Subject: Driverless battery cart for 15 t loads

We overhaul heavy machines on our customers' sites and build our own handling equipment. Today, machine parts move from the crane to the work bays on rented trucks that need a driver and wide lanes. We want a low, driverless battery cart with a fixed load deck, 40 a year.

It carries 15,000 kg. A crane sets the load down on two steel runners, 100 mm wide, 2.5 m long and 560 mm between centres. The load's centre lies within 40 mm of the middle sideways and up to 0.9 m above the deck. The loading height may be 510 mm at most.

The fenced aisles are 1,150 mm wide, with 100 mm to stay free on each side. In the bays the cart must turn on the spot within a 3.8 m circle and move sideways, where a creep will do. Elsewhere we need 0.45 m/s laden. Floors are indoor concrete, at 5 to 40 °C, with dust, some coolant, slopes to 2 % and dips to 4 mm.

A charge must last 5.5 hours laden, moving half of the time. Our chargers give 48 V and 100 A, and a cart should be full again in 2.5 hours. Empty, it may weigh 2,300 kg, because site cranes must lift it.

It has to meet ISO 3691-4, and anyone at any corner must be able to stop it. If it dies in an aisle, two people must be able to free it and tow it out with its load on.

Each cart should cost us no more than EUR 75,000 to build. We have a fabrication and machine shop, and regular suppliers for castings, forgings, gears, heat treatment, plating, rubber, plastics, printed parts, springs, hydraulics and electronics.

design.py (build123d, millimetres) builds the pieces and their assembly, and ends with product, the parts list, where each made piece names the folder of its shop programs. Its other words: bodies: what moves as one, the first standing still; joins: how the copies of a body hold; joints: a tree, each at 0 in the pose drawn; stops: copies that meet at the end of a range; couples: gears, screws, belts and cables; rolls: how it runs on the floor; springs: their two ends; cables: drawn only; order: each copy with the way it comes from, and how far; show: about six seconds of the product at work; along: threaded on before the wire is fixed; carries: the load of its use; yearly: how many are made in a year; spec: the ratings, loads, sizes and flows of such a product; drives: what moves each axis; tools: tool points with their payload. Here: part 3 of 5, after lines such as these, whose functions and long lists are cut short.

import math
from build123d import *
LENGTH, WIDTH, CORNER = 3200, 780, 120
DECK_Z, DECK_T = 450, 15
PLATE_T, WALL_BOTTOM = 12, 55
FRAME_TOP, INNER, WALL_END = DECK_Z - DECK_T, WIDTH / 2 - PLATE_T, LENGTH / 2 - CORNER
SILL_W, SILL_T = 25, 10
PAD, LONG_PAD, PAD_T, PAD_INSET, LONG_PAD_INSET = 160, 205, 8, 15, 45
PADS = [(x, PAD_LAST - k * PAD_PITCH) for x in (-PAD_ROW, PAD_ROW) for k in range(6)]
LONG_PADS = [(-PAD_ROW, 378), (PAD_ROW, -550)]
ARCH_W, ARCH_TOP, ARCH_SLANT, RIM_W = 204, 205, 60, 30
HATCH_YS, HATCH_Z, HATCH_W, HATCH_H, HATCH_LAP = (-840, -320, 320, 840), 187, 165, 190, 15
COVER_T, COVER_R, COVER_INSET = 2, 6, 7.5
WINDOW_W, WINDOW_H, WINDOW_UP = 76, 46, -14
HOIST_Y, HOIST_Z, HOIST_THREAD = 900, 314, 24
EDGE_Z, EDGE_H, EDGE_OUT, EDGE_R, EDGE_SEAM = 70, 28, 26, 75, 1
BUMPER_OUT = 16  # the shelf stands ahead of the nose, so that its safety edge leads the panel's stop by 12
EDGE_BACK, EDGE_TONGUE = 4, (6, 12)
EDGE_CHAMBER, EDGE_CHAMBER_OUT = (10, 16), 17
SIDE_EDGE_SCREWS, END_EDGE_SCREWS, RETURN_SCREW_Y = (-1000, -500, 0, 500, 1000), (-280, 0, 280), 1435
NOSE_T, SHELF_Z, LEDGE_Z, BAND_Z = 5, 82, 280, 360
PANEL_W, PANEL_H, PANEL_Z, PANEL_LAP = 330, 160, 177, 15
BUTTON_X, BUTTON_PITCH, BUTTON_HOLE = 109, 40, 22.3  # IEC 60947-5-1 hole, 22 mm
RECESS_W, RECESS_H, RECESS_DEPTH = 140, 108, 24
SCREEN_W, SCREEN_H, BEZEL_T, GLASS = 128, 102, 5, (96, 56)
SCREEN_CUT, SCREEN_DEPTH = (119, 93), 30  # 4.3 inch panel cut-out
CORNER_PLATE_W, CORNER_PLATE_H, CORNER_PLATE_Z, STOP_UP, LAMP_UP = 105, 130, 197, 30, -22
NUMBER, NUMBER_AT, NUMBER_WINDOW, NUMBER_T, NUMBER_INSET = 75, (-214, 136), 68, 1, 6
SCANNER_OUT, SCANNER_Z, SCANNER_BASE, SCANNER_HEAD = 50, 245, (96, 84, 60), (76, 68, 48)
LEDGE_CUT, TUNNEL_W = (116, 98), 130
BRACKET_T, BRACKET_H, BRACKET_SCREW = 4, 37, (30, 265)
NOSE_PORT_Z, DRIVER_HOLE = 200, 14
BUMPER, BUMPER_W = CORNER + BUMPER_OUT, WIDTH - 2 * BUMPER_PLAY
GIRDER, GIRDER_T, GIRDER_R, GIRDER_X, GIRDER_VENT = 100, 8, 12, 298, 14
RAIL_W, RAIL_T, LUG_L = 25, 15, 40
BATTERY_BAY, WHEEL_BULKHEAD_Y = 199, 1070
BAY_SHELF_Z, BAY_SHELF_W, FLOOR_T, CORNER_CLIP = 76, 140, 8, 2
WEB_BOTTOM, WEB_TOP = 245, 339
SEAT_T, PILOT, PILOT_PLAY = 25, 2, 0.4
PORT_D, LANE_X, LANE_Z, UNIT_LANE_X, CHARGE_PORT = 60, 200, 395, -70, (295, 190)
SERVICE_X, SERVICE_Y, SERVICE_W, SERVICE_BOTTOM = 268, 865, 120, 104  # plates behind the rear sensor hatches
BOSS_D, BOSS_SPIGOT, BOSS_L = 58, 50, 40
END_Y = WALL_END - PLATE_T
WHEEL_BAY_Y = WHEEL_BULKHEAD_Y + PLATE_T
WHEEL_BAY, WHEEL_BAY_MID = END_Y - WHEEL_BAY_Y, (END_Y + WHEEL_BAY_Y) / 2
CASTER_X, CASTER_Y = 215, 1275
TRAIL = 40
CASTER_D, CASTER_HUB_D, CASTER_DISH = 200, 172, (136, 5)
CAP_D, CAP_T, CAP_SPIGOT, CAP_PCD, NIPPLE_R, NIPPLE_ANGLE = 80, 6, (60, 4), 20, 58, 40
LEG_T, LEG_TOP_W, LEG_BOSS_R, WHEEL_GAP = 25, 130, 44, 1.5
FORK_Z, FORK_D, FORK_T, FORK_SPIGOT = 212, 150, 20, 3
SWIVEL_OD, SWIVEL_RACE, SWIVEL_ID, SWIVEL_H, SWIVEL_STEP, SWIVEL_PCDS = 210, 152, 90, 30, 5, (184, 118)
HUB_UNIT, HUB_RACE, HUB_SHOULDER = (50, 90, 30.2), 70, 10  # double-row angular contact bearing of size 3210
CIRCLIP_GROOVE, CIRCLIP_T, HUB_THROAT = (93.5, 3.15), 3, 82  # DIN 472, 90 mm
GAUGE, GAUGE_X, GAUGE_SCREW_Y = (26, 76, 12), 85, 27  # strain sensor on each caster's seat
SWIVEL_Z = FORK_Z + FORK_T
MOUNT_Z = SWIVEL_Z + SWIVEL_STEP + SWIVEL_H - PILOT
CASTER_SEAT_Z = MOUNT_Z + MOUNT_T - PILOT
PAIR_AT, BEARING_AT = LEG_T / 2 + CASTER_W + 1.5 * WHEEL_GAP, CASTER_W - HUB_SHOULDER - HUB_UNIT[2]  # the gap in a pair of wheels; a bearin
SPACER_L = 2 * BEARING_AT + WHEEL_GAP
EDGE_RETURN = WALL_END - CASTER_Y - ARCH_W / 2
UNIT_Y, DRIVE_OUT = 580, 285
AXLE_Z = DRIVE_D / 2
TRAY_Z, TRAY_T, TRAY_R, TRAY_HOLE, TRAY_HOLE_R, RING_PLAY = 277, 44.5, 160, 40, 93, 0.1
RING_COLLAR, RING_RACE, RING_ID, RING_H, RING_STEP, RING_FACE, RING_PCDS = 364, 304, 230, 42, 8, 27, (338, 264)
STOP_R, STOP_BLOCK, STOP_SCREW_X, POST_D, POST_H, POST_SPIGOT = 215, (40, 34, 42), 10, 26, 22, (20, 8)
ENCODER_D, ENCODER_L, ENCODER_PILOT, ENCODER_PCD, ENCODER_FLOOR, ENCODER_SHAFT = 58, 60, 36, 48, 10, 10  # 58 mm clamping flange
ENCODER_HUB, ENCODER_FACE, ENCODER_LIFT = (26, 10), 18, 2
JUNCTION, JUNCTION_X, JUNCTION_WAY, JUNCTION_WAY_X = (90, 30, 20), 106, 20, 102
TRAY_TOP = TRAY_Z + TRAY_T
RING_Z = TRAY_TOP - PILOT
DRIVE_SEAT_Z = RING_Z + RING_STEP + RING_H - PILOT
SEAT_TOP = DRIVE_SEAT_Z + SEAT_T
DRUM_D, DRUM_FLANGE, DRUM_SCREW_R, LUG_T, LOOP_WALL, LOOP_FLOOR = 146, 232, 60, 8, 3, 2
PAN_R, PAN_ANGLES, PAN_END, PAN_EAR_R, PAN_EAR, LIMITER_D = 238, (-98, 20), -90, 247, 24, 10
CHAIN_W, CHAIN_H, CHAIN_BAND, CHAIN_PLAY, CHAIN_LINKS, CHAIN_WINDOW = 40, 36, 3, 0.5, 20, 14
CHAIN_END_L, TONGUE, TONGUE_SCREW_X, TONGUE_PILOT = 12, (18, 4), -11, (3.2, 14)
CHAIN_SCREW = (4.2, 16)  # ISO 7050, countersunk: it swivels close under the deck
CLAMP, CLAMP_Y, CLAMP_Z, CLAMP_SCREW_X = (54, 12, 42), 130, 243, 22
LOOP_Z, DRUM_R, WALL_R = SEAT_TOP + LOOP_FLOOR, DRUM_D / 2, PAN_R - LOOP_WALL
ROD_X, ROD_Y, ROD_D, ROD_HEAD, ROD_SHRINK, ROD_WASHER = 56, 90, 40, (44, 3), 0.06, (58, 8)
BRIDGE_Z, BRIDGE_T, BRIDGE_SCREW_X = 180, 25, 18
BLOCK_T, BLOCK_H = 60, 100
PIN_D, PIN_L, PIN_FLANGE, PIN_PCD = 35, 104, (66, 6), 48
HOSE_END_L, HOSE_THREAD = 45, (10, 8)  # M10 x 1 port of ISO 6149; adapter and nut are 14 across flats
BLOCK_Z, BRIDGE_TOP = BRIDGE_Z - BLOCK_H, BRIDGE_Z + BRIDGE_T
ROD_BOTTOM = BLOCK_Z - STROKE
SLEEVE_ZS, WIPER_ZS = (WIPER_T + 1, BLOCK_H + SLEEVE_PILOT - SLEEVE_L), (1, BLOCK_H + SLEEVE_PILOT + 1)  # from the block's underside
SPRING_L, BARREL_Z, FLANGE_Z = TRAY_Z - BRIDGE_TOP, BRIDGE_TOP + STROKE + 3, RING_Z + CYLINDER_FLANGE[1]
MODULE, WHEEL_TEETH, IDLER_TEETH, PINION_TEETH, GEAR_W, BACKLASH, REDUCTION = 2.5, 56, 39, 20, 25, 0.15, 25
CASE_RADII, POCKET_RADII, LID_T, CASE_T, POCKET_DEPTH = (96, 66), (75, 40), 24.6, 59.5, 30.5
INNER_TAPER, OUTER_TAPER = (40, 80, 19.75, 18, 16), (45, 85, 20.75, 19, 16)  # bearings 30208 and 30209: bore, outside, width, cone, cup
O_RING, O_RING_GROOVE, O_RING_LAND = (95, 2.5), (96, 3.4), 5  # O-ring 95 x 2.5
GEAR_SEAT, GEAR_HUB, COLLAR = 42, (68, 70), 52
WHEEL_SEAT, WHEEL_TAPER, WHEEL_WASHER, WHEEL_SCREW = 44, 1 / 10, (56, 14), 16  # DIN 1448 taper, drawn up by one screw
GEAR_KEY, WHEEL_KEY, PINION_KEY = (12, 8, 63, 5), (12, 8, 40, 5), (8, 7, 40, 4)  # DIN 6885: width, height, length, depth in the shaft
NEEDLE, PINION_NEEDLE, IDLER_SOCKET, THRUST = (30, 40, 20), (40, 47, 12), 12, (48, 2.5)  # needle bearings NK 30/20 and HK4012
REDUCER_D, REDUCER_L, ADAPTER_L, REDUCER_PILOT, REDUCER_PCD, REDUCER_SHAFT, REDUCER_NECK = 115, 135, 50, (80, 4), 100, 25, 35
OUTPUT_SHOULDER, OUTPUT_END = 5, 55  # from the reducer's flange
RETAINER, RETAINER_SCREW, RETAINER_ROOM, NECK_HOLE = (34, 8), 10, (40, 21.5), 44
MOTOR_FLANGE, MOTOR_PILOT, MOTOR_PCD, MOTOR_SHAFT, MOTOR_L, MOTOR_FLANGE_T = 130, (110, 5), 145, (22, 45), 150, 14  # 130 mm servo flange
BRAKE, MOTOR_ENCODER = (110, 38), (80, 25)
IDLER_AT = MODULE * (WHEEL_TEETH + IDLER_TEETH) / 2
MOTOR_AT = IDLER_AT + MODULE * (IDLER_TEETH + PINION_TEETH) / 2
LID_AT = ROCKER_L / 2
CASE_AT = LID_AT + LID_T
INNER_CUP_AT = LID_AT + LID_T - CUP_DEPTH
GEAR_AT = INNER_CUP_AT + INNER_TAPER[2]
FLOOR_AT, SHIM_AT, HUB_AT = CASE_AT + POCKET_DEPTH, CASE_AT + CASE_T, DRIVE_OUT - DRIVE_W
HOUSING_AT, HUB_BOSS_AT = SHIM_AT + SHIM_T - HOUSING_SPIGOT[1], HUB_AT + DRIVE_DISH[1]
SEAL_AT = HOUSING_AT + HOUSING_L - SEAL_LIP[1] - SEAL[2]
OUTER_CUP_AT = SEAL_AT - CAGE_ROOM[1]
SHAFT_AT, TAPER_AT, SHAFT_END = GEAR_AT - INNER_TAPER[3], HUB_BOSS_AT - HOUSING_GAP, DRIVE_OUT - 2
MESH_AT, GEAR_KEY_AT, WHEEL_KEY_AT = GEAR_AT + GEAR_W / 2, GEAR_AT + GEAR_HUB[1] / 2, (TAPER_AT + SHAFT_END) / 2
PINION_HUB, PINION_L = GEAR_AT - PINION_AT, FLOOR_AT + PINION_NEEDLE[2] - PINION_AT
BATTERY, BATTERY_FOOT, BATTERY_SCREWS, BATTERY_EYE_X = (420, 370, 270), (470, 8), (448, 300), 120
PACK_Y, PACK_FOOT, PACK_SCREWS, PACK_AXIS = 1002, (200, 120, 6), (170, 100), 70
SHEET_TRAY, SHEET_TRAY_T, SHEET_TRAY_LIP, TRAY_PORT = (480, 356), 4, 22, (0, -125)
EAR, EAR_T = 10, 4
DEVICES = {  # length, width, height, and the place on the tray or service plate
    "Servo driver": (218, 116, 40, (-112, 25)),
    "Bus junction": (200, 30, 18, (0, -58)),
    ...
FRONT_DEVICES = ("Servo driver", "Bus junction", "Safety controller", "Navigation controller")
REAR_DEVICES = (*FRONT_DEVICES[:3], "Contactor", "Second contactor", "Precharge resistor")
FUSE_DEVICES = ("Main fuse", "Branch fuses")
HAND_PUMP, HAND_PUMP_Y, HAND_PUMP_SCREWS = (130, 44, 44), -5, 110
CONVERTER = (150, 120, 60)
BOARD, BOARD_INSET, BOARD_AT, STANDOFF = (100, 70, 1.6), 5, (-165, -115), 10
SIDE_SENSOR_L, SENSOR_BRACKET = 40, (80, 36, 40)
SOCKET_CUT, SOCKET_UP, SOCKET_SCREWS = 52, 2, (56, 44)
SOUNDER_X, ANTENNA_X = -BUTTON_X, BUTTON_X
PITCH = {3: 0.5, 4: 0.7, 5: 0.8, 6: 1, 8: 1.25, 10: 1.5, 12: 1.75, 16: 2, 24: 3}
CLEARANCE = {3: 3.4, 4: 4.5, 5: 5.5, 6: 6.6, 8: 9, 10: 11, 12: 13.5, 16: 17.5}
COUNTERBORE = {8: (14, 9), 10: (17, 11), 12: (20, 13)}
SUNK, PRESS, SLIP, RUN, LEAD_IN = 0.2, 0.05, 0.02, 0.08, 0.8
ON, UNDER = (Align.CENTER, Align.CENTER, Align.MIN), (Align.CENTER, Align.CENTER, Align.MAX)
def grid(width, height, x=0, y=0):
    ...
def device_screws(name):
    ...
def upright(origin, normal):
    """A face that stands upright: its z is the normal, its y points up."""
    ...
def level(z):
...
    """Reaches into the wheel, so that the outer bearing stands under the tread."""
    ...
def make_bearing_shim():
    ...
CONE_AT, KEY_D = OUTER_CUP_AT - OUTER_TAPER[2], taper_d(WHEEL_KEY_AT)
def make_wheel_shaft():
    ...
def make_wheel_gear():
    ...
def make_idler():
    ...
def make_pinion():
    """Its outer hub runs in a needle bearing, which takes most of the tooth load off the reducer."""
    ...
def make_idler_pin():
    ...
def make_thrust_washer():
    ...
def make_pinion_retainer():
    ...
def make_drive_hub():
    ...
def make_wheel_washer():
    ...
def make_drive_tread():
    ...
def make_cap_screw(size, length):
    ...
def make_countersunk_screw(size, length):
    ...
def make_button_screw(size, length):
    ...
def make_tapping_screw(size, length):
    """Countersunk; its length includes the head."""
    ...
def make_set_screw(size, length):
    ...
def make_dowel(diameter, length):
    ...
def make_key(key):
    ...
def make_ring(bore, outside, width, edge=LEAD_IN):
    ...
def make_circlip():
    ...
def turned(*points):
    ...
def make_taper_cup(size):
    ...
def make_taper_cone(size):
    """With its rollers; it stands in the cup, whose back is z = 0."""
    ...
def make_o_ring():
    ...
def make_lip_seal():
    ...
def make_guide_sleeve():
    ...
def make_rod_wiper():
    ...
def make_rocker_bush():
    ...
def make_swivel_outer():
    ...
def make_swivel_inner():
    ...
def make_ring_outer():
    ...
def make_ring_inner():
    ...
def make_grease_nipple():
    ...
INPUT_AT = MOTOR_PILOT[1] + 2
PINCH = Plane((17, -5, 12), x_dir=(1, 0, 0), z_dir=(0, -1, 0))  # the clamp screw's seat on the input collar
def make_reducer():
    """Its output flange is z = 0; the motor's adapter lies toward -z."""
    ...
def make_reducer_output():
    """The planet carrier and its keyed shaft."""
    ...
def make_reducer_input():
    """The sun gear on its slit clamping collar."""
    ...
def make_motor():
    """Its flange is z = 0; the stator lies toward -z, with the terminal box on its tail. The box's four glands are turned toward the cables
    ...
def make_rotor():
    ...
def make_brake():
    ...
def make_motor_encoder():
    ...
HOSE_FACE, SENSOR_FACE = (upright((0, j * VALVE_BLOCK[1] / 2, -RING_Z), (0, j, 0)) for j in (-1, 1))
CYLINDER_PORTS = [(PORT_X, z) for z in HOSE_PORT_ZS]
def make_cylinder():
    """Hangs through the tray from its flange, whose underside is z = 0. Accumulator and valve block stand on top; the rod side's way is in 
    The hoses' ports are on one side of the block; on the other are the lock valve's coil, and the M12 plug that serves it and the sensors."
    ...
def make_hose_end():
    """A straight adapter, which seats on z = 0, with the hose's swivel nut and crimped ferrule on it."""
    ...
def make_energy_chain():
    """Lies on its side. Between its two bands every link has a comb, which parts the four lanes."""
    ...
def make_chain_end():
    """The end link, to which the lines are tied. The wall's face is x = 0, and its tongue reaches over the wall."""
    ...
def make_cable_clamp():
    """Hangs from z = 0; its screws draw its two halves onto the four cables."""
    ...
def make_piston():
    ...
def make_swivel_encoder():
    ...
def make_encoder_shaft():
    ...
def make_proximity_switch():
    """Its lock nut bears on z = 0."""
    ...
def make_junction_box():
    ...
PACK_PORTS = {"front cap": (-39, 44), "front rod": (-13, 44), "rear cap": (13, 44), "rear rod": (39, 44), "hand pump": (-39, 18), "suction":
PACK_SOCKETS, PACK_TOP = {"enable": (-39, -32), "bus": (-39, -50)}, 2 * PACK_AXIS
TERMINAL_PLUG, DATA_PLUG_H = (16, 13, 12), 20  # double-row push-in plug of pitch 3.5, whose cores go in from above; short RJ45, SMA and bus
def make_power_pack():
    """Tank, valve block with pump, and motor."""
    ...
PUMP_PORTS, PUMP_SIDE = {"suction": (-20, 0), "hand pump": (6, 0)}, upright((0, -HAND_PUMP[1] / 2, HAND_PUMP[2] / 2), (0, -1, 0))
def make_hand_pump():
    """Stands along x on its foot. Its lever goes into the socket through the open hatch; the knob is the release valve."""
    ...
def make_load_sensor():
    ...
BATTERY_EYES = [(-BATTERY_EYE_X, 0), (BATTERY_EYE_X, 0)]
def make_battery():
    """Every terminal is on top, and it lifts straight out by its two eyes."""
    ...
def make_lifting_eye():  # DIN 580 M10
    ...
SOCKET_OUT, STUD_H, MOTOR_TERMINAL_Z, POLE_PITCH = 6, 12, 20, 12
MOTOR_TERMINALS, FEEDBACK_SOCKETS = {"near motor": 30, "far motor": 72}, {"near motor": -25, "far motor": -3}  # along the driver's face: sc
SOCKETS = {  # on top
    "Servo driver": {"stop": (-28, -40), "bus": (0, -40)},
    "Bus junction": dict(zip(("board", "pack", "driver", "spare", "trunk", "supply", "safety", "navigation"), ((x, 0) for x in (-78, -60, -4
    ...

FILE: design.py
STUDS = {
    "Servo driver": {"plus": (-85, 13), "minus": (-66, 37)},
    "Main fuse": {"in": (28, 0), "out": (-28, 0)},
    "Branch fuses": {key: (55 - 22 * k, 0) for k, key in enumerate(("in", "rear driver", "front driver", "pack", "control in", "control out"))},
    **{name: {"in": (-15, 0), "out": (15, 0)} for name in ("Contactor", "Second contactor", "Precharge resistor")},
}


def plug_height(name):
    return DATA_PLUG_H if name == "Navigation controller" else TERMINAL_PLUG[2]


def make_device(name):
    """A unit on an electrics tray or a service plate: mounting ears, case, studs, and its sockets with their plugs in."""
    length, width, height, (x, y) = DEVICES[name]
    with BuildPart() as unit:
        Box(length, width, EAR_T, align=ON)
        if "ontactor" in name:
            Cylinder(width / 2, height, align=ON)
        else:
            Box(length - 2 * EAR, width, height, align=ON)
        if width >= 100:
            with Locations((0, 0, height)):
                with GridLocations(12, 0, int(length / 12) - 3, 1):
                    Box(6, width, 6, align=UNDER, mode=Mode.SUBTRACT)  # cooling ribs
        if name == "Servo driver":
            face = upright((0, width / 2, MOTOR_TERMINAL_Z), (0, 1, 0))
            with Locations(*on(face, [(-u, 0) for u in FEEDBACK_SOCKETS.values()])):
                Box(*TERMINAL_PLUG, align=ON)
            with Locations(*on(face, [(-u, 0) for u in MOTOR_TERMINALS.values()])):
                Box(3 * POLE_PITCH + 2, 2 * POLE_PITCH, TERMINAL_PLUG[2], align=ON)
            holes(level(MOTOR_TERMINAL_Z + POLE_PITCH), [(u + k * POLE_PITCH, (width + TERMINAL_PLUG[2]) / 2) for u in MOTOR_TERMINALS.values() for k in (-1, 0, 1)], 7, 3)  # clamping screws
        for point in SOCKETS.get(name, {}).values():
            with Locations((*point, EAR_T)):
                Box(*TERMINAL_PLUG[:2], height + plug_height(name) - EAR_T, align=ON)
        for point in STUDS.get(name, {}).values():
            bosses(level(EAR_T), [point], 12, height + STUD_H - EAR_T)
        holes(level(EAR_T), [(u - x, v - y) for u, v in device_screws(name)], CLEARANCE[4], EAR_T)
    return unit.part


CONVERTER_POSTS = {"plus": (-60, 0), "minus": (-60, 24), "out": (60, 0)}


def make_converter():
    with BuildPart() as converter:
        Box(*PACK_FOOT, align=ON)
        Box(*CONVERTER, align=ON)
        with Locations((0, 0, CONVERTER[2])):
            with GridLocations(10, 0, 7, 1):
                Box(6, CONVERTER[1], 20, align=UNDER, mode=Mode.SUBTRACT)  # cooling ribs
        bosses(level(CONVERTER[2]), CONVERTER_POSTS.values(), 12, SOCKET_OUT)
        holes(level(PACK_FOOT[2]), grid(*PACK_SCREWS), CLEARANCE[8], PACK_FOOT[2])
    return converter.part


def make_standoff():
    return make_ring(3, STANDOFF_HOLE, STANDOFF, 0)


def make_limiter():
    return make_ring(CLEARANCE[6], LIMITER_D, LUG_T, 0)


def make_grommet(plate):
    with BuildPart() as grommet:
        revolve(half_section([(PORT_D + 2, 2), (PORT_D, plate), (PORT_D + 8, 2)], [(PORT_D - 4, plate + 4)], 0.5), Axis.Z)
    return grommet.part


SCANNER_PLUGS, SCANNER_PLUG_Z, SCANNER_COLLAR, SCANNER_RIB = {"stop": 8, "data": -8}, 44, (84, 8), 6


def make_scanner():
    """A chamfered base with a rib on each flank, its display in front and a collar under the hood."""
    width, depth, height = SCANNER_BASE
    shoulder = height - SCANNER_COLLAR[1]
    with BuildPart() as base:
        Box(width, depth, shoulder, align=ON)
        chamfer(base.edges().filter_by(Axis.Z), 12)
        chamfer(base.faces().sort_by(Axis.Z)[-1].edges(), 3)
        with Locations((0, 0, shoulder)):
            Cone(SCANNER_COLLAR[0] / 2 - 1, SCANNER_HEAD[0] / 2 + 1, SCANNER_COLLAR[1], align=ON)
        with BuildSketch(*(Plane.YZ.offset(i * (width - SCANNER_RIB - 8) / 2) for i in (-1, 1))):
            Polygon((-depth / 2 + 12, shoulder - 3), (depth / 2 - 12, shoulder - 3), (depth / 2 - 12, height + 4), (depth / 4 - 12, height + 4), align=None)
        extrude(amount=SCANNER_RIB / 2, both=True)
        front = upright((0, -depth / 2, shoulder - 11), (0, -1, 0))
        with Locations(front):
            Box(36, 12, 1.5, align=UNDER, mode=Mode.SUBTRACT)  # display
        holes(front, [(-27, 0), (27, 0)], 5, 1.5)  # status lamps
        bosses(upright((0, depth / 2, SCANNER_PLUG_Z), (0, 1, 0)), [(x, 0) for x in SCANNER_PLUGS.values()], 12, 6)
        holes(underside(), SCANNER_SCREWS, 5, 10)
    return base.part


def make_scanner_head():
    with BuildPart() as hood:
        Cone(SCANNER_HEAD[0] / 2, SCANNER_HEAD[1] / 2, SCANNER_HEAD[2], align=ON)
        fillet(hood.edges().sort_by(Axis.Z)[-1], 3)
    return hood.part


def make_side_sensor():
    """Its underside is z = 0, and it looks toward +y."""
    with BuildPart() as sensor:
        with Locations((0, COVER_T + 1)):
            Box(WINDOW_W - 1, SIDE_SENSOR_L + COVER_T + 1, WINDOW_H - 1, align=(Align.CENTER, Align.MAX, Align.MIN))
        with Locations((0, COVER_T + 1, WINDOW_H / 2)):
            Box(WINDOW_W - 8, 2, 2, mode=Mode.SUBTRACT)
        with Locations((WINDOW_W / 2 - 12, COVER_T + 1, WINDOW_H - 11)):
            Box(12, 2, 12, mode=Mode.SUBTRACT)
        holes(underside(), SENSOR_SCREWS, 4, 8)
    return sensor.part


SOCKET_DEPTH = 50


def make_charge_socket():
    """A drop-shaped flap over a round socket; the hatch's face is z = 0."""
    with BuildPart() as socket:
        extrude(two_circles((40, 8), 54).rotate(Axis.Z, 90), 8)
        chamfer(socket.faces().sort_by(Axis.Z)[-1].edges(), 2)
        Cylinder(SOCKET_CUT / 2 - 0.5, SOCKET_DEPTH, align=UNDER)
        bosses(level(8), [(0, 54)], 8, 2)
        holes(underside(), grid(*SOCKET_SCREWS), 4, 5.5)
    return socket.part


def make_screen():
    with BuildPart() as screen:
        with BuildSketch():
            RectangleRounded(SCREEN_W, SCREEN_H, 2)
        extrude(amount=BEZEL_T)
        Box(SCREEN_CUT[0] - 1, SCREEN_CUT[1] - 1, SCREEN_DEPTH, align=UNDER)
        with Locations((0, 4, BEZEL_T)):
            Box(*GLASS, 2, align=UNDER, mode=Mode.SUBTRACT)
        with Locations(*[(0, j * (SCREEN_CUT[1] - 1) / 2, -COVER_T - 12) for j in (-1, 1)]):
            Box(14, 8, 4, align=ON, mode=Mode.SUBTRACT)  # slots for the clips
    return screen.part


def make_screen_glass():
    with BuildPart() as glass:
        Box(*GLASS, 1, align=ON)
    return glass.part


def make_screen_clip():
    with BuildPart() as clip:
        Box(14, 5, 12, align=(Align.CENTER, Align.MIN, Align.MIN))
        Box(14, 4, 4, align=(Align.CENTER, Align.MAX, Align.MIN))
    return clip.part


BARREL_L, CONTACT_L = 14, 34


def barrel():
    """The M22 barrel and the contact block that every panel fitting has behind z = 0."""
    Cylinder(11, BARREL_L, align=UNDER)
    Box(15, 14, CONTACT_L, align=UNDER)


def make_button_bezel():
    with BuildPart() as bezel:
        Cylinder(15, 9, align=ON)
        chamfer(bezel.edges().sort_by(Axis.Z)[-1], 1.5)
        holes(level(9), [(0, 0)], 23, 5)
        barrel()
    return bezel.part


def make_button_cap():
    with BuildPart() as cap:
        Cylinder(11.5, 8, align=ON)
        fillet(cap.edges().sort_by(Axis.Z)[-1], 2)
    return cap.part


def make_selector():
    with BuildPart() as switch:
        Cylinder(15, 9, align=ON)
        chamfer(switch.edges().sort_by(Axis.Z)[-1], 1.5)
        Box(7, 24, 20, align=ON)
        barrel()
    return switch.part


GUARD_T, GUARD_H, STOP_H = 2, 26, 26  # a low stop, so that the safety edge meets a wall first


def make_stop_guard():
    with BuildPart() as guard:
        revolve(half_section([(64, GUARD_H)], [(BUTTON_HOLE, GUARD_T), (52, GUARD_H - GUARD_T)], 0.5), Axis.Z)
        with BuildSketch(Plane.YZ):
            Polygon((-24, 0), (24, 0), (23, 10), (13, GUARD_H), (-13, GUARD_H), (-23, 10), align=None)
        extrude(amount=40, both=True, mode=Mode.INTERSECT)
        holes(upright((40, 0, 9), (1, 0, 0)), [(0, 0)], 8, 80)  # drains
    return guard.part


def make_stop_button():
    with BuildPart() as button:
        add(turned((0, 0), (14.5, 0), (14.5, 7), (10, 8), (10, 13), (19, 15), (19, 20), (16, 23), (9, 24.5), (9, STOP_H - 0.5), (0, STOP_H)))
        barrel()
    return button.part


def make_lamp():
    with BuildPart() as lamp:
        add(turned((0, 0), (27, 0), (27, 5), (25, 7), (23, 7), (22, 12), (17, 13), (16, 17), (14, 18), (0, 18.5)))
        with Locations(Pos(0, 0, 7)):
            with PolarLocations(25, 8):
                Box(6, 1.5, 2, mode=Mode.SUBTRACT)  # notches in the ring
        barrel()
    return lamp.part


ISOLATOR_BODY, ISOLATOR_STUDS = (56, 56, 40), [(-16, 9), (16, 9)]


def make_isolator():
    """Its body lies behind the panel, z = 0; neck and key stand through it. A barrier parts its studs."""
    with BuildPart() as switch:
        with BuildSketch():
            RectangleRounded(*ISOLATOR_BODY[:2], 8)
        extrude(amount=-ISOLATOR_BODY[2])
        Cylinder(11, BARREL_L, align=ON)
        Box(6, 20, EDGE_OUT - 2, align=ON)
        bosses(underside(-ISOLATOR_BODY[2]), ISOLATOR_STUDS, 12, STUD_H)
        Box(3, ISOLATOR_BODY[1] - 16, ISOLATOR_BODY[2] + STUD_H + 2, align=UNDER)
        holes(level(0), ISOLATOR_SCREWS, 5, 10)
    return switch.part


def make_puck(diameter, height):
    with BuildPart() as puck:
        Cylinder(diameter / 2, height, align=ON)
        fillet(puck.edges().sort_by(Axis.Z)[-1], 5)
        barrel()
    return puck.part


def make_panel_nut():
    with BuildPart() as nut:
        with BuildSketch():
            RegularPolygon(13.5, 8, major_radius=False, rotation=22.5)
            Circle(11, mode=Mode.SUBTRACT)
        extrude(amount=5)
    return nut.part


LINK_OUT, LINK_BAR, LINK_W, LINK_STRAIGHT = 48, 17, 53, 50


def make_hoist_point():
    """Swivel lifting point: washer, hexagon and eye on an M24 stud."""
    with BuildPart() as point:
        Cylinder(30, 7, align=ON)
        with BuildSketch(level(7)):
            RegularPolygon(29, 6, rotation=30)
        extrude(amount=20)
        bosses(level(27), [(0, 0)], 50, 6)
        with BuildSketch(Plane.YZ):
            with Locations((0, LINK_OUT)):
                Circle(25)
                Rectangle(50, LINK_OUT - 30, align=(Align.CENTER, Align.MAX))
                Circle(LINK_BAR / 2 + 3, mode=Mode.SUBTRACT)
        extrude(amount=9, both=True)
        Cylinder(HOIST_THREAD / 2, 36, align=UNDER)
    return point.part


def make_hoist_link():
    """Hangs from its origin, the middle of its upper bow."""
    with BuildPart() as link:
        with BuildSketch(mode=Mode.PRIVATE) as middle:
            with Locations((0, -(LINK_W + LINK_STRAIGHT) / 2)):
                SlotCenterToCenter(LINK_STRAIGHT, LINK_W, rotation=90)
        path = middle.wire()
        with BuildSketch(Plane(path @ 0, z_dir=path % 0)):
            Circle(LINK_BAR / 2)
        sweep(path=path)
    return link.part


def edge_section(rubber):
    """A safety edge's rubber profile or its rail, across the edge; x points away from the body."""
    with BuildSketch() as section:
        if rubber:
            with Locations((EDGE_BACK, 0)):
                Rectangle(EDGE_OUT - EDGE_BACK, EDGE_H, align=(Align.MIN, Align.CENTER))
            fillet(section.vertices().group_by(Axis.X)[-1], EDGE_H / 2 - 2)
            with Locations((EDGE_CHAMBER_OUT, 0)):
                SlotOverall(*EDGE_CHAMBER[::-1], rotation=90, mode=Mode.SUBTRACT)
        else:
            Rectangle(EDGE_BACK, EDGE_H, align=(Align.MIN, Align.CENTER))
        with Locations((EDGE_BACK, 0)):
            Rectangle(*EDGE_TONGUE, align=(Align.MIN, Align.CENTER), mode=Mode.SUBTRACT if rubber else Mode.ADD)
    return section.sketch


def seam_section():
    """The groove round the rubber where a corner piece meets a straight one."""
    with BuildSketch() as section:
        Rectangle(2 * EDGE_OUT, 2 * EDGE_H, align=(Align.MIN, Align.CENTER))
        with BuildSketch(mode=Mode.PRIVATE) as core:
            Rectangle(EDGE_OUT - EDGE_SEAM, EDGE_H - 2 * EDGE_SEAM, align=(Align.MIN, Align.CENTER))
            fillet(core.vertices().group_by(Axis.X)[-1], EDGE_H / 2 - 2 - EDGE_SEAM)
        add(core.sketch, mode=Mode.SUBTRACT)
    return section.sketch


END_EDGE_SEAMS = [upright((i * WIDTH / 2, EDGE_R - BUMPER, 0), (0, -i, 0)) for i in (-1, 1)] + [upright((i * (WIDTH / 2 - EDGE_R), -BUMPER, 0), (-1, 0, 0)) for i in (-1, 1)]
RAIL_THREAD = EDGE_BACK + EDGE_TONGUE[0]
SIDE_EDGE_FIXINGS = [upright((0, y, 0), (1, 0, 0)) for y in SIDE_EDGE_SCREWS]
END_EDGE_FIXINGS = [upright((x, -BUMPER, 0), (0, 1, 0)) for x in END_EDGE_SCREWS] + [upright((i * WIDTH / 2, WALL_END - RETURN_SCREW_Y, 0), (-i, 0, 0)) for i in (-1, 1)]


def make_side_edge(rubber):
    with BuildPart() as edge:
        extrude(upright((0, 0, 0), (0, 1, 0)) * edge_section(rubber), CASTER_Y - ARCH_W / 2, both=True)
        for face in [] if rubber else SIDE_EDGE_FIXINGS:
            holes(face, [(0, 0)], 6, RAIL_THREAD)
    return edge.part


def make_end_edge(rubber):
    with BuildPart() as edge:
        with BuildLine() as path:
            FilletPolyline((-WIDTH / 2, EDGE_RETURN), (-WIDTH / 2, -BUMPER), (WIDTH / 2, -BUMPER), (WIDTH / 2, EDGE_RETURN), radius=EDGE_R)
        sweep(upright((-WIDTH / 2, EDGE_RETURN, 0), (0, 1, 0)) * edge_section(rubber), path.wire())
        for face in END_EDGE_SEAMS if rubber else []:
            extrude(face * seam_section(), EDGE_SEAM, both=True, mode=Mode.SUBTRACT)
        for face in [] if rubber else END_EDGE_FIXINGS:
            holes(face, [(0, 0)], 6, RAIL_THREAD)
    return edge.part


# ================================================================ places
def stand(origin, normal):
    return upright(origin, normal).location


def spread(places, points, z=0, turn=Location()):
    return [place * Pos(x, y, z) * turn for place in places for x, y in points]


def lift(places, z, turn=Location()):
    return spread(places, [(0, 0)], z, turn)


FLIP = Rot(180, 0, 0)
HALVES = [Rot(0, 0, 0), Rot(0, 0, 180)]  # front and rear; near side and far side
SIDES = [half * stand((-WIDTH / 2, 0, 0), (-1, 0, 0)) for half in HALVES]
NOSES = [half * Pos(0, -WALL_END, 0) for half in HALVES]
FRONTS = [nose * NOSE_FRONT.location for nose in NOSES]
PANELS = spread(FRONTS, [(0, PANEL_Z)])
CORNERS = [nose * face.location * Pos(0, CORNER_PLATE_Z) for nose in NOSES for face in NOSE_CORNERS]
NUMBERS = spread(FRONTS, [NUMBER_AT])
HOISTS = spread(SIDES, [(-HOIST_Y, HOIST_Z), (HOIST_Y, HOIST_Z)])
SENSOR_HATCHES = spread(SIDES, [(HATCH_YS[0], HATCH_Z), (HATCH_YS[3], HATCH_Z)])
PLAIN_HATCHES = spread(SIDES, [(y, HATCH_Z) for y in HATCH_YS[1:3]])
SOCKET_HATCH = PLAIN_HATCHES.pop(1)
SIDE_SENSORS = [hatch * Pos(0, WINDOW_UP - WINDOW_H / 2 + 0.5) * Rot(-90, 0, 0) * Rot(0, 0, 180) for hatch in SENSOR_HATCHES]
SENSOR_BRACKETS = lift(SIDE_SENSORS, 0, Rot(0, 180, 0))
SCANNERS = spread(NOSES, [(0, -SCANNER_OUT)], SCANNER_Z)
SCREEN = PANELS[0] * Pos(0, 0, -RECESS_DEPTH)
PANEL_FITTINGS = spread(PANELS[:1], BUTTONS, COVER_T)
REAR_FITTINGS = spread(PANELS[1:], [(SOUNDER_X, 0), (ANTENNA_X, 0)], COVER_T)
ISOLATOR = PANELS[1]
STOPS, LAMPS = spread(CORNERS, [(0, STOP_UP)], COVER_T) + PANEL_FITTINGS[4:5], spread(CORNERS, [(0, LAMP_UP)], COVER_T)
STOP_BUTTONS = lift(STOPS, GUARD_T)
SIDE_EDGES, END_EDGES = spread(HALVES, [(-WIDTH / 2, 0)], EDGE_Z), lift(NOSES, EDGE_Z)
BATTERY_BULKHEADS = [half * stand((0, -BATTERY_BAY, 0), (0, -1, 0)) for half in HALVES]
WHEEL_BULKHEADS = [half * stand((0, -WHEEL_BULKHEAD_Y, 0), (0, -1, 0)) for half in HALVES]
END_BULKHEADS = [half * stand((0, -END_Y, 0), (0, -1, 0)) for half in HALVES]
TRAYS = spread(HALVES, [(0, -WHEEL_BAY_MID)], WEB_TOP)
TRAY_FACES = lift(TRAYS, SHEET_TRAY_T)
BOARDS = spread(TRAYS, [BOARD_AT], STANDOFF)
BATTERY_PLACE = Pos(0, 0, WALL_BOTTOM + FLOOR_T)
CONVERTER_PLACE, PACK_PLACE = spread(HALVES, [(0, -PACK_Y)], BAY_SHELF_Z + PLATE_T)
SERVICE_PLATES = [Plane((i * SERVICE_X, SERVICE_Y, HATCH_Z), x_dir=(0, 0, 1), z_dir=(i, 0, 0)).location for i in (-1, 1)]
FUSE_FACE, PUMP_FACE = lift(SERVICE_PLATES, FLOOR_T)
PUMP_PLACE = PUMP_FACE * Pos(0, HAND_PUMP_Y)
GAUGES = [Pos(x, y, CASTER_SEAT_Z + SEAT_T) for x, y in grid(2 * (CASTER_X - GAUGE_X), 2 * CASTER_Y)]
CASTERS = [Pos(x, y) for x, y in grid(2 * CASTER_X, 2 * CASTER_Y)]
CASTER_WHEELS = [caster * stand((i * (PAIR_AT + j * WHEEL_GAP / 2), TRAIL, CASTER_D / 2), (i * j, 0, 0)) * Rot(0, 0, 0 if i == j else 180 - 2 * NIPPLE_ANGLE) for caster in CASTERS for i in (-1, 1) for j in (-1, 1)]
INNER_WHEELS, OUTER_WHEELS = CASTER_WHEELS[::2], CASTER_WHEELS[1::2]
CASTER_AXLES = [caster * stand((-AXLE_L / 2, TRAIL, CASTER_D / 2), (1, 0, 0)) for caster in CASTERS]
CASTER_CAPS = [axle * end for axle in CASTER_AXLES for end in (Pos(0, 0, -1) * FLIP, Pos(0, 0, AXLE_L + 1))]
UNITS = spread(HALVES, [(0, -UNIT_Y)])
BLOCKS = [unit * half * Pos(0, -ROD_Y, BLOCK_Z) for unit in UNITS for half in HALVES]
PINS = [block * BLOCK_FACE.location for block in BLOCKS]
ENCODERS = spread(UNITS, [ENCODER_POINT], TRAY_TOP - ENCODER_FLOOR)
ENCODER_PINIONS = lift(ENCODERS, ENCODER_FLOOR + ENCODER_LIFT, Rot(0, 0, -90))
JUNCTIONS = spread(UNITS, [(JUNCTION_X, 0)], TRAY_Z, Rot(0, 0, 90) * FLIP)
CLAMPS = [unit * half * Pos(0, CLAMP_Y, TRAY_Z) for unit in UNITS for half in HALVES]
CHAINS = lift(UNITS, LOOP_Z)
CHAIN_ENDS = [chain * anchor for chain in CHAINS for anchor in (PAN_ANCHOR, DRUM_ANCHOR)]
HOSE_ENDS = [place * port for places, face, ports in ((lift(UNITS, RING_Z), HOSE_FACE, CYLINDER_PORTS), ([PACK_PLACE], level(PACK_TOP), PACK_PORTS.values()), ([PUMP_PLACE], PUMP_SIDE, PUMP_PORTS.values()))
             for place in places for port in on(face, ports)]
TRAINS = [unit * half * stand((0, 0, AXLE_Z), (1, 0, 0)) for unit in UNITS for half in HALVES]
IDLERS, REDUCERS = spread(TRAINS, [(IDLER_AT, 0)]), spread(TRAINS, [(MOTOR_AT, 0)], LID_AT)
OUTPUTS, MOTORS = lift(REDUCERS, 0, Rot(0, 0, 180 / PINION_TEETH)), lift(REDUCERS, -REDUCER_L)
INPUTS = lift(MOTORS, INPUT_AT)
DEVICE_PLACES = {name: spread([tray for tray, names in zip((*TRAY_FACES, FUSE_FACE), (FRONT_DEVICES, REAR_DEVICES, FUSE_DEVICES)) if name in names], [DEVICES[name][3]]) for name in DEVICES}


def placed(piece, places):
    return [place * piece for place in places]


if __name__ == "__main__":
    assembly = Compound(children=[
        *placed(make_side_wall(), lift(SIDES, -PLATE_T)),  # Side wall
        *placed(make_arch_rim(), spread(SIDES, [(-CASTER_Y, 0), (CASTER_Y, 0)], -2 * PLATE_T)),  # Arch rim
        *placed(make_side_sill(), spread(HALVES, [((SILL_W - WIDTH) / 2, 0)], WALL_BOTTOM, Rot(0, 0, 90))),  # Side sill
        *placed(make_end_sill(), lift(NOSES, WALL_BOTTOM - SILL_T)),  # End sill
        *placed(make_hoist_boss(), lift(HOISTS, -BOSS_L)),  # Hoist boss
        *placed(make_deck_rail(), spread(HALVES, [(RAIL_W / 2 - INNER, 0)], FRAME_TOP, Rot(0, 0, -90))),  # Deck rail
        *placed(make_girder(), spread(HALVES, [(-GIRDER_X, 0)], FRAME_TOP - GIRDER / 2, Rot(0, 0, 90))),  # Girder
        Pos(0, 0, WALL_BOTTOM) * make_battery_floor(),  # Battery floor-1
        *placed(make_battery_bulkhead(), BATTERY_BULKHEADS),  # Battery bulkhead
        *placed(make_bay_shelf(), spread(HALVES, [(0, BAY_SHELF_W / 2 - WHEEL_BAY_Y)], BAY_SHELF_Z)),  # Bay shelf
        *placed(make_wheel_bulkhead(), WHEEL_BULKHEADS),  # Wheel bulkhead
        *placed(make_end_bulkhead(), END_BULKHEADS),  # End bulkhead
        *placed(make_seat_web(), [stand((i * TUNNEL_W / 2, j * WHEEL_BAY_MID, WEB_BOTTOM), (i, 0, 0)) for i, j in grid(2, 2)]),  # Seat web
        *placed(make_caster_seat(), [Pos(i * CASTER_X, j * CASTER_Y, CASTER_SEAT_Z + SEAT_T) * Rot(0, 0, 90 - 90 * i) * FLIP for i, j in grid(2, 2)]),  # Caster seat
        *placed(make_drive_seat(), lift(UNITS, DRIVE_SEAT_Z)),  # Drive seat
        *placed(make_service_plate(), SERVICE_PLATES),  # Service plate
        *placed(make_nose_band(), lift(NOSES, BAND_Z)),  # Nose band
        *placed(make_nose_soffit(), lift(NOSES, BAND_Z)),  # Nose soffit
        *placed(make_nose_ledge(), lift(NOSES, LEDGE_Z - NOSE_T)),  # Nose ledge
        *placed(make_nose_wall(), NOSES),  # Nose wall
        *placed(make_bumper_shelf(), lift(NOSES, SHELF_Z)),  # Bumper shelf
        *placed(make_bumper_skirt(), NOSES),  # Bumper skirt
        *placed(make_deck_lug(), spread(CORNERS, [(0, FRAME_TOP - CORNER_PLATE_Z)], -NOSE_T - RAIL_W / 2, Rot(-90, 0, 0))),  # Deck lug
        Pos(0, 0, FRAME_TOP) * make_deck(),  # Deck-1
        *placed(make_countersunk_screw(8, 30), spread([Pos()], DECK_SCREWS, DECK_Z - SUNK)),  # Deck screw
        *placed(make_load_pad(), spread([Pos()], PADS, DECK_Z)),  # Load pad
        *placed(make_long_pad(), spread([Pos()], LONG_PADS, DECK_Z)),  # Long pad
        *placed(make_countersunk_screw(8, 20), spread([Pos()], PAD_HOLES, DECK_Z + PAD_T - SUNK)),  # Pad screw
        *placed(make_hatch(), PLAIN_HATCHES),  # Hatch
        *placed(make_sensor_hatch(), SENSOR_HATCHES),  # Sensor hatch
        SOCKET_HATCH * make_socket_hatch(),  # Socket hatch-1
        *placed(make_button_screw(5, 10), spread(SIDES, WALL_HATCH_HOLES, COVER_T)),  # Hatch screw
        *placed(make_sensor_bracket(), SENSOR_BRACKETS),  # Sensor bracket
        *placed(make_side_sensor(), SIDE_SENSORS),  # Side sensor
        *placed(make_cap_screw(4, 8), spread(SENSOR_BRACKETS, SENSOR_SCREWS, COVER_T)),  # Sensor screw
        SOCKET_HATCH * Pos(0, SOCKET_UP, COVER_T) * make_charge_socket(),  # Charge socket-1
        *placed(make_button_screw(4, 6), spread([SOCKET_HATCH], grid(*SOCKET_SCREWS, 0, SOCKET_UP), 0, FLIP)),  # Socket screw
        *placed(make_hoist_point(), HOISTS),  # Hoist point
        *placed(make_hoist_link(), spread(HOISTS, [(0, -0.4)], LINK_OUT)),  # Hoist link
        *placed(make_side_edge(False), SIDE_EDGES),  # Side edge rail
        *placed(make_side_edge(True), SIDE_EDGES),  # Side edge
        *placed(make_end_edge(False), END_EDGES),  # End edge rail
        *placed(make_end_edge(True), END_EDGES),  # End edge
        *placed(make_cap_screw(6, 20), spread(SIDES, WALL_EDGE_HOLES, -PLATE_T, FLIP)),  # Edge screw
        *placed(make_cap_screw(6, 12), spread(FRONTS, [(x, EDGE_Z) for x in END_EDGE_SCREWS], BUMPER_OUT - NOSE_T, FLIP)),  # Skirt screw
        PANELS[0] * make_control_panel(),  # Control panel-1
        PANELS[1] * make_rear_panel(),  # Rear panel-1
        *placed(make_corner_plate(), CORNERS),  # Corner plate
        *placed(make_button_screw(5, 8), spread(PANELS, PANEL_SCREWS, COVER_T)),  # Panel screw
        *placed(make_button_screw(5, 8), spread(CORNERS, CORNER_SCREWS, COVER_T)),  # Corner screw
        SCREEN * Pos(0, 0, -COVER_T) * make_screen_box(),  # Screen box-1
        SCREEN * make_screen(),  # Touchscreen-1
        SCREEN * Pos(0, 4, BEZEL_T - 2) * make_screen_glass(),  # Screen glass-1
        *placed(make_screen_clip(), [SCREEN * half * Pos(0, (SCREEN_CUT[1] - 1) / 2, -COVER_T - 12) for half in HALVES]),  # Screen clip
        *placed(make_button_bezel(), PANEL_FITTINGS[:2]),  # Red button
        *placed(make_button_cap(), lift(PANEL_FITTINGS[:2], 4)),  # Red lens
        *placed(make_button_bezel(), PANEL_FITTINGS[2:4]),  # Green button
        *placed(make_button_cap(), lift(PANEL_FITTINGS[2:4], 4)),  # Green lens
        PANEL_FITTINGS[5] * make_selector(),  # Mode switch-1
        *placed(make_stop_guard(), STOPS),  # Stop guard
        *placed(make_stop_button(), STOP_BUTTONS),  # Emergency stop
        *placed(make_lamp(), LAMPS),  # Corner lamp
        REAR_FITTINGS[0] * make_puck(44, 16),  # Sounder-1
        ISOLATOR * make_isolator(),  # Isolator-1
        *placed(make_button_screw(5, 10), spread([ISOLATOR], ISOLATOR_SCREWS, COVER_T)),  # Isolator screw
        REAR_FITTINGS[1] * make_puck(56, 20),  # Antenna-1
        *placed(make_panel_nut(), lift(PANEL_FITTINGS + REAR_FITTINGS + STOPS[:4] + LAMPS, -COVER_T, FLIP) + lift([ISOLATOR], COVER_T)),  # Panel nut
        *placed(make_number_plate(), NUMBERS),  # Number plate
        *placed(make_number_frame(), lift(NUMBERS, NUMBER_T)),  # Number frame
        *placed(make_button_screw(3, 6), spread(NUMBERS, NUMBER_SCREWS, 2 * NUMBER_T)),  # Number screw
        *placed(make_scanner_bracket(), lift(NOSES, SCANNER_Z - BRACKET_T)),  # Scanner bracket
        *placed(make_scanner(), SCANNERS),  # Scanner
        *placed(make_scanner_head(), lift(SCANNERS, SCANNER_BASE[2])),  # Scanner head
        *placed(make_button_screw(5, 12), spread(SCANNERS, SCANNER_SCREWS, -BRACKET_T, FLIP)),  # Scanner screw
        *placed(make_cap_screw(4, 16), spread(END_BULKHEADS, BRACKET_SCREWS, 0, FLIP)),  # Bracket screw
        BATTERY_PLACE * make_battery(),  # Battery-1
        *placed(make_lifting_eye(), spread([BATTERY_PLACE], BATTERY_EYES, BATTERY[2])),  # Battery eye
        *placed(make_cap_screw(8, 16), spread([BATTERY_PLACE], grid(*BATTERY_SCREWS), BATTERY_FOOT[1])),  # Battery screw
        PACK_PLACE * make_power_pack(),  # Power pack-1
        CONVERTER_PLACE * make_converter(),  # Converter-1

        *placed(make_cap_screw(8, 16), spread([PACK_PLACE, CONVERTER_PLACE], grid(*PACK_SCREWS), PACK_FOOT[2])),  # Pack screw
        PUMP_PLACE * make_hand_pump(),  # Hand pump-1
        *placed(make_cap_screw(8, 16), spread([PUMP_FACE], PUMP_SCREWS, LUG_T)),  # Pump screw
        *placed(make_load_sensor(), GAUGES),  # Load sensor
        *placed(make_cap_screw(8, 30), spread(GAUGES, GAUGE_SCREWS, GAUGE[2])),  # Gauge screw
        TRAYS[0] * make_front_tray(),  # Front tray-1
        TRAYS[1] * make_rear_tray(),  # Rear tray-1
        *placed(make_cap_screw(6, 16), spread(TRAY_FACES, TRAY_SCREWS)),  # Tray screw
        *placed(make_device("Servo driver"), DEVICE_PLACES["Servo driver"]),  # Servo driver
        *placed(make_device("Navigation controller"), DEVICE_PLACES["Navigation controller"]),  # Navigation controller
        *placed(make_device("Safety controller"), DEVICE_PLACES["Safety controller"]),  # Safety controller
        *placed(make_device("Bus junction"), DEVICE_PLACES["Bus junction"]),  # Bus junction
        *placed(make_device("Main fuse"), DEVICE_PLACES["Main fuse"]),  # Main fuse
        *placed(make_device("Contactor"), DEVICE_PLACES["Contactor"] + DEVICE_PLACES["Second contactor"]),  # Contactor
        *placed(make_device("Precharge resistor"), DEVICE_PLACES["Precharge resistor"]),  # Precharge resistor
        *placed(make_device("Branch fuses"), DEVICE_PLACES["Branch fuses"]),  # Branch fuses
        *placed(make_cap_screw(4, 8), spread(TRAY_FACES[:1], tray_threads(FRONT_DEVICES), EAR_T) + spread(TRAY_FACES[1:], tray_threads(REAR_DEVICES), EAR_T)),  # Device screw
        *placed(make_cap_screw(4, 12), spread([FUSE_FACE], FUSE_SCREWS, EAR_T)),  # Fuse screw
        *placed(make_standoff(), spread(TRAYS, STANDOFFS)),  # Standoff
        *placed(make_output_board(), BOARDS),  # Output board
        *placed(make_cap_screw(3, 6), spread(BOARDS, BOARD_SCREWS, BOARD[2])),  # Board screw
        *placed(make_grommet(PLATE_T), spread(BATTERY_BULKHEADS, TRUNK_PORTS, -2) + spread(WHEEL_BULKHEADS, WHEEL_BAY_PORTS, -2) + spread(END_BULKHEADS, [(0, NOSE_PORT_Z)], -2) + spread(BATTERY_BULKHEADS[:1], [(-CHARGE_PORT[0], CHARGE_PORT[1])], -2)),  # Grommet
        *placed(make_grommet(SHEET_TRAY_T), spread(TRAYS, [TRAY_PORT], -2)),  # Tray grommet
        *placed(make_caster_mount(), lift(CASTERS, MOUNT_Z)),  # Caster mount
        *placed(make_cap_screw(16, 40), spread(CASTERS, MOUNT_SCREWS, MOUNT_Z, FLIP)),  # Mount screw
        *placed(make_swivel_outer(), lift(CASTERS, SWIVEL_Z + SWIVEL_STEP)),  # Swivel outer ring
        *placed(make_swivel_inner(), lift(CASTERS, SWIVEL_Z)),  # Swivel inner ring
        *placed(make_cap_screw(10, 35), spread(CASTERS, SWIVEL_OUTER_SCREWS, SWIVEL_Z + SWIVEL_STEP + COUNTERBORE[10][1], FLIP)),  # Swivel screw
        *placed(make_cap_screw(10, 35), spread(CASTERS, SWIVEL_INNER_SCREWS, SWIVEL_Z + SWIVEL_H - COUNTERBORE[10][1])),  # Fork screw
        *placed(make_fork_plate(), lift(CASTERS, FORK_Z)),  # Fork plate
        *placed(make_fork_leg(), lift(CASTER_AXLES, (AXLE_L - LEG_T) / 2)),  # Fork leg
        *placed(make_caster_axle(), CASTER_AXLES),  # Caster axle
        *placed(make_ring(HUB_UNIT[0], HUB_RACE - 0.1, HUB_UNIT[2]), lift(CASTER_WHEELS, BEARING_AT)),  # Hub bearing inner
        *placed(make_ring(HUB_RACE, *HUB_UNIT[1:]), lift(CASTER_WHEELS, BEARING_AT)),  # Hub bearing outer
        *placed(make_circlip(), lift(CASTER_WHEELS, BEARING_AT - CIRCLIP_T)),  # Circlip
        *placed(make_wheel_spacer(), lift(OUTER_WHEELS, BEARING_AT - SPACER_L)),  # Wheel spacer
        *placed(make_caster_hub(), CASTER_WHEELS),  # Caster hub
        *placed(make_caster_tread(), CASTER_WHEELS),  # Caster tread
        *placed(make_grease_nipple(), spread(OUTER_WHEELS, [NIPPLE_AT], DISH_FLOOR)),  # Grease nipple
        *placed(make_set_screw(6, 6), spread(INNER_WHEELS, [NIPPLE_AT], DISH_FLOOR)),  # Grease plug
        *placed(make_axle_cap(), CASTER_CAPS),  # Axle cap
        *placed(make_countersunk_screw(6, 25), spread(CASTER_CAPS, CAP_SCREWS, CAP_H - SUNK)),  # Cap screw
        *placed(make_ring_outer(), lift(UNITS, RING_Z + RING_STEP)),  # Slewing ring outer
        *placed(make_ring_inner(), lift(UNITS, RING_Z)),  # Slewing ring inner
        *placed(make_cap_screw(12, 35), spread(UNITS, RING_OUTER_SCREWS, SEAT_TOP - COUNTERBORE[12][1])),  # Seat screw
        *placed(make_cap_screw(12, 60), spread(UNITS, RING_INNER_SCREWS, RING_Z + RING_H - COUNTERBORE[12][1])),  # Ring screw
        *placed(make_stop_block(), spread(UNITS, [(0, STOP_R)], DRIVE_SEAT_Z)),  # Stop block
        *placed(make_cap_screw(10, 40), spread(spread(UNITS, [(0, STOP_R)]), STOP_SCREWS, SEAT_TOP)),  # Stop screw
        *placed(make_cable_pan(), lift(UNITS, SEAT_TOP)),  # Cable pan
        *placed(make_limiter(), spread(UNITS, PAN_SCREWS, SEAT_TOP)),  # Pan limiter
        *placed(make_cap_screw(6, 20), spread(UNITS, PAN_SCREWS, SEAT_TOP + LUG_T)),  # Pan screw
        *placed(make_swivel_tray(), lift(UNITS, TRAY_Z)),  # Swivel tray
        *placed(make_stop_post(), spread(UNITS, POSTS, TRAY_TOP - POST_SPIGOT[1] + 1)),  # Stop post
        *placed(make_cap_screw(12, 60), spread(UNITS, POSTS, TRAY_Z, FLIP)),  # Post screw
        *placed(make_proximity_switch(), spread(UNITS, PROXIMITY, TRAY_Z)),  # Proximity switch
        *placed(make_junction_box(), JUNCTIONS),  # Sensor junction
        *placed(make_cap_screw(6, 16), spread(JUNCTIONS, JUNCTION_SCREWS, EAR_T)),  # Junction screw
        *placed(make_swivel_encoder(), ENCODERS),  # Swivel encoder
        *placed(make_encoder_shaft(), lift(ENCODERS, 0, Rot(0, 0, -90))),  # Encoder shaft
        *placed(make_countersunk_screw(4, 16), spread(ENCODERS, ENCODER_SCREWS, ENCODER_FLOOR - SUNK)),  # Encoder screw
        *placed(make_encoder_pinion(), ENCODER_PINIONS),  # Encoder pinion
        *placed(make_set_screw(4, 8), [pinion * GRUB.location * Pos(0, 0, -1) for pinion in ENCODER_PINIONS]),  # Pinion set screw
        *placed(make_guide_rod(), spread(UNITS, RODS, ROD_BOTTOM)),  # Guide rod
        *placed(make_rod_washer(), spread(UNITS, RODS, ROD_BOTTOM, FLIP)),  # Rod washer
        *placed(make_countersunk_screw(8, 20), spread(UNITS, RODS, ROD_BOTTOM - ROD_WASHER[1] + SUNK, FLIP)),  # Washer screw
        *placed(make_wheel_spring(), spread(UNITS, RODS, BRIDGE_TOP)),  # Wheel spring
        *placed(make_cylinder(), lift(UNITS, RING_Z)),  # Cylinder
        *placed(make_cap_screw(10, 30), spread(UNITS, CYLINDER_HOLES, FLANGE_Z)),  # Cylinder screw
        *placed(make_cable_drum(), lift(UNITS, FLANGE_Z)),  # Cable drum
        *placed(make_limiter(), spread(UNITS, DRUM_SCREWS, FLANGE_Z)),  # Drum limiter
        *placed(make_cap_screw(6, 20), spread(UNITS, DRUM_SCREWS, FLANGE_Z + LUG_T)),  # Drum screw
        *placed(make_hose_end(), HOSE_ENDS),  # Hose end
        *placed(make_energy_chain(), CHAINS),  # Energy chain
        *placed(make_chain_end(), CHAIN_ENDS),  # Chain end
        *placed(make_tapping_screw(*CHAIN_SCREW), spread(CHAIN_ENDS, [(TONGUE_SCREW_X, 0)], CHAIN_H)),  # Chain screw
        *placed(make_cable_clamp(), CLAMPS),  # Cable clamp
        *placed(make_cap_screw(5, 50), spread(CLAMPS, CLAMP_SCREWS, -CLAMP[2], FLIP)),  # Cable clamp screw
        *placed(make_piston(), lift(UNITS, BRIDGE_TOP)),  # Piston rod
        *placed(make_cap_screw(12, 30), lift(UNITS, BRIDGE_Z + COUNTERBORE[12][1], FLIP)),  # Piston screw
        *placed(make_carrier_bridge(), lift(UNITS, BRIDGE_Z)),  # Carrier bridge
        *placed(make_cap_screw(12, 30), spread(UNITS, BRIDGE_SCREWS, BRIDGE_TOP - COUNTERBORE[12][1])),  # Bridge screw
        *placed(make_carrier_block(), BLOCKS),  # Carrier block
        *placed(make_guide_sleeve(), [place for block in BLOCKS for z in SLEEVE_ZS for place in spread([block], BLOCK_SLEEVES, z)]),  # Guide sleeve
        *placed(make_rod_wiper(), [place for z in WIPER_ZS for place in spread(BLOCKS, BLOCK_SLEEVES, z)]),  # Rod wiper
        *placed(make_rocker_pin(), lift(PINS, -PIN_L)),  # Rocker pin
        *placed(make_countersunk_screw(6, 20), spread(PINS, PIN_SCREWS, PIN_FLANGE[1] - SUNK)),  # Pin screw
        *placed(make_rocker(), lift(UNITS, AXLE_Z)),  # Rocker
        *placed(make_rocker_bush(), lift(PINS, -BLOCK_T - RUN, FLIP)),  # Rocker bush
        *placed(make_dowel(10, 28), spread(TRAINS, LID_DOWELS, LID_AT - DOWEL_DEPTH + 1)),  # Cover dowel
        *placed(make_gear_cover(), lift(TRAINS, LID_AT)),  # Gear cover
        *placed(make_cap_screw(12, 30), spread(TRAINS, LID_SCREWS, LID_AT + LID_T - COUNTERBORE[12][1])),  # Cover screw
        *placed(make_dowel(8, 24), spread(TRAINS, CASE_DOWELS, CASE_AT - 12)),  # Case dowel
        *placed(make_gear_case(), lift(TRAINS, CASE_AT)),  # Gear case
        *placed(make_cap_screw(8, 65), spread(TRAINS, CASE_SCREWS, CASE_AT + CASE_T - COUNTERBORE[8][1])),  # Case screw
        *placed(make_taper_cup(INNER_TAPER), lift(TRAINS, INNER_CUP_AT)),  # Inner cup
        *placed(make_taper_cone(INNER_TAPER), lift(TRAINS, INNER_CUP_AT)),  # Inner cone
        *placed(make_taper_cup(OUTER_TAPER), lift(TRAINS, OUTER_CUP_AT, FLIP)),  # Outer cup
        *placed(make_taper_cone(OUTER_TAPER), lift(TRAINS, OUTER_CUP_AT, FLIP)),  # Outer cone
        *placed(make_bearing_shim(), lift(TRAINS, SHIM_AT)),  # Bearing shim
        *placed(make_bearing_housing(), lift(TRAINS, HOUSING_AT)),  # Bearing housing
        *placed(make_o_ring(), lift(TRAINS, HOUSING_AT + O_RING_LAND + O_RING_GROOVE[1] / 2)),  # O-ring
        *placed(make_cap_screw(10, 30), spread(TRAINS, HOUSING_SCREWS, HOUSING_AT + FLANGE_TOP)),  # Housing screw
        *placed(make_lip_seal(), lift(TRAINS, SEAL_AT)),  # Lip seal
        *placed(make_wheel_shaft(), lift(TRAINS, SHAFT_AT)),  # Wheel shaft
        *placed(make_key(GEAR_KEY), [train * key_seat(GEAR_SEAT, GEAR_KEY, GEAR_KEY_AT).location for train in TRAINS]),  # Gear key
        *placed(make_key(WHEEL_KEY), [train * key_seat(KEY_D, WHEEL_KEY, WHEEL_KEY_AT).location for train in TRAINS]),  # Wheel key
        *placed(make_wheel_gear(), lift(TRAINS, GEAR_AT)),  # Wheel gear
        *placed(make_drive_hub(), lift(TRAINS, HUB_AT)),  # Drive hub
        *placed(make_drive_tread(), lift(TRAINS, HUB_AT)),  # Drive tread
        *placed(make_wheel_washer(), lift(TRAINS, DRIVE_OUT)),  # Wheel washer
        *placed(make_cap_screw(WHEEL_SCREW, 40), lift(TRAINS, DRIVE_OUT + WHEEL_WASHER[1])),  # Wheel screw
        *placed(make_idler_pin(), lift(IDLERS, LID_AT + LID_T - IDLER_SOCKET)),  # Idler pin
        *placed(make_thrust_washer(), [idler * Pos(0, 0, z) for idler in IDLERS for z in (LID_AT + LID_T, FLOOR_AT - THRUST[1])]),  # Thrust washer
        *placed(make_idler(), lift(IDLERS, GEAR_AT)),  # Idler
        *placed(make_ring(*NEEDLE), lift(IDLERS, GEAR_AT + (GEAR_W - NEEDLE[2]) / 2)),  # Needle bearing
        *placed(make_pinion(), lift(OUTPUTS, OUTPUT_SHOULDER)),  # Pinion
        *placed(make_ring(*PINION_NEEDLE), spread(TRAINS, [(MOTOR_AT, 0)], FLOOR_AT)),  # Pinion bearing
        *placed(make_pinion_retainer(), lift(OUTPUTS, OUTPUT_SHOULDER + PINION_L)),  # Pinion retainer
        *placed(make_countersunk_screw(RETAINER_SCREW, 35), lift(OUTPUTS, OUTPUT_SHOULDER + PINION_L + RETAINER[1] - SUNK)),  # Retainer screw
        *placed(make_reducer(), REDUCERS),  # Reducer
        *placed(make_reducer_output(), OUTPUTS),  # Reducer output
        *placed(make_reducer_input(), INPUTS),  # Reducer input
        *placed(make_cap_screw(5, 16), [hub * PINCH.location for hub in INPUTS]),  # Clamp screw
        *placed(make_cap_screw(10, 30), spread(REDUCERS, REDUCER_SCREWS, LID_T - COUNTERBORE[10][1])),  # Reducer screw
        *placed(make_motor(), MOTORS),  # Motor stator
        *placed(make_rotor(), MOTORS),  # Motor rotor
        *placed(make_brake(), lift(MOTORS, -MOTOR_L - BRAKE[1])),  # Motor brake
        *placed(make_motor_encoder(), lift(MOTORS, -MOTOR_L - BRAKE[1])),  # Motor encoder
        *placed(make_cap_screw(8, 30), spread(MOTORS, MOTOR_SCREWS, -MOTOR_FLANGE_T, FLIP)),  # Motor screw
    ])


# ================================================================ the product
BLUE, YELLOW, PALE, GREY, BLACK = "#6d72ad paint", "#f5d90a", "#f0ece8 paint", "#77787a", "#26272b"
S355, S235, DC01, BRONZE = "structural steel S355", "mild steel S235", "steel DC01", "phosphor bronze"
ALLOY, CASE_STEEL = "alloy steel 42CrMo4", "case-hardening steel 16MnCr5"


def made(material, finish, *names, **more):
    return {name: {"folder": name.lower().replace(" ", "_"), "material": material, "finish": finish, **more} for name in names}


def standard(size, *names):
    return {name: {"bought": size} for name in names}


def bought(what, finish, material, grams, *threads, **more):
    return {"bought": what, "finish": finish, "material": material, "grams": grams, **({"threads": list(threads)} if threads else {}), **more}


def thread(place, size, length, male=False, pitch=None):
    return {"male": male, "d": size, "pitch": pitch or PITCH[size], "from": list(place.position), "to": list((place * Pos(0, 0, -length)).position)}


def tapped(face, points, size, length):
    return [thread(place, size, length) for place in on(face, points)]


def ported(face, points):
    return [thread(place, HOSE_THREAD[0], HOSE_THREAD[1] + 2, pitch=1) for place in on(face, points)]


URETHANE = "hot-cast NDI polyurethane elastomer, 93 Shore A, antistatic"
HARD_URETHANE = "hot-cast polyurethane elastomer, 60 Shore D, antistatic"  # for the casters, whose worst wheel carries 14.5 kN at crabbing pace
M22 = thread(Pos(), 22, BARREL_L, True, 1.5)
MOTOR = "servo motor 48 V 1.5 kW 3000 rpm, 130 flange, 14.3 Nm peak, with 24 V 8 Nm spring brake and safety encoder"
REDUCER = "planetary reducer 25:1, size 120, 230 Nm, 368 Nm peak"
CYLINDER = "hydraulic cylinder 63/36 x 40, 160 bar, with 140 bar relief valve, normally closed 24 V lock valve with pilot release ahead of its 0.32 l accumulator, two-channel pressure sensor and position sensor"
CHAIN = "energy chain 40 x 36 for rotary movement, 20 links with separators and two end links"
SLEWING_RING, SWIVEL_RING = "sealed four-point slewing ring 230 x 384 x 50, 126 outer teeth of module 3", "sealed four-point slewing ring 90 x 210 x 35"
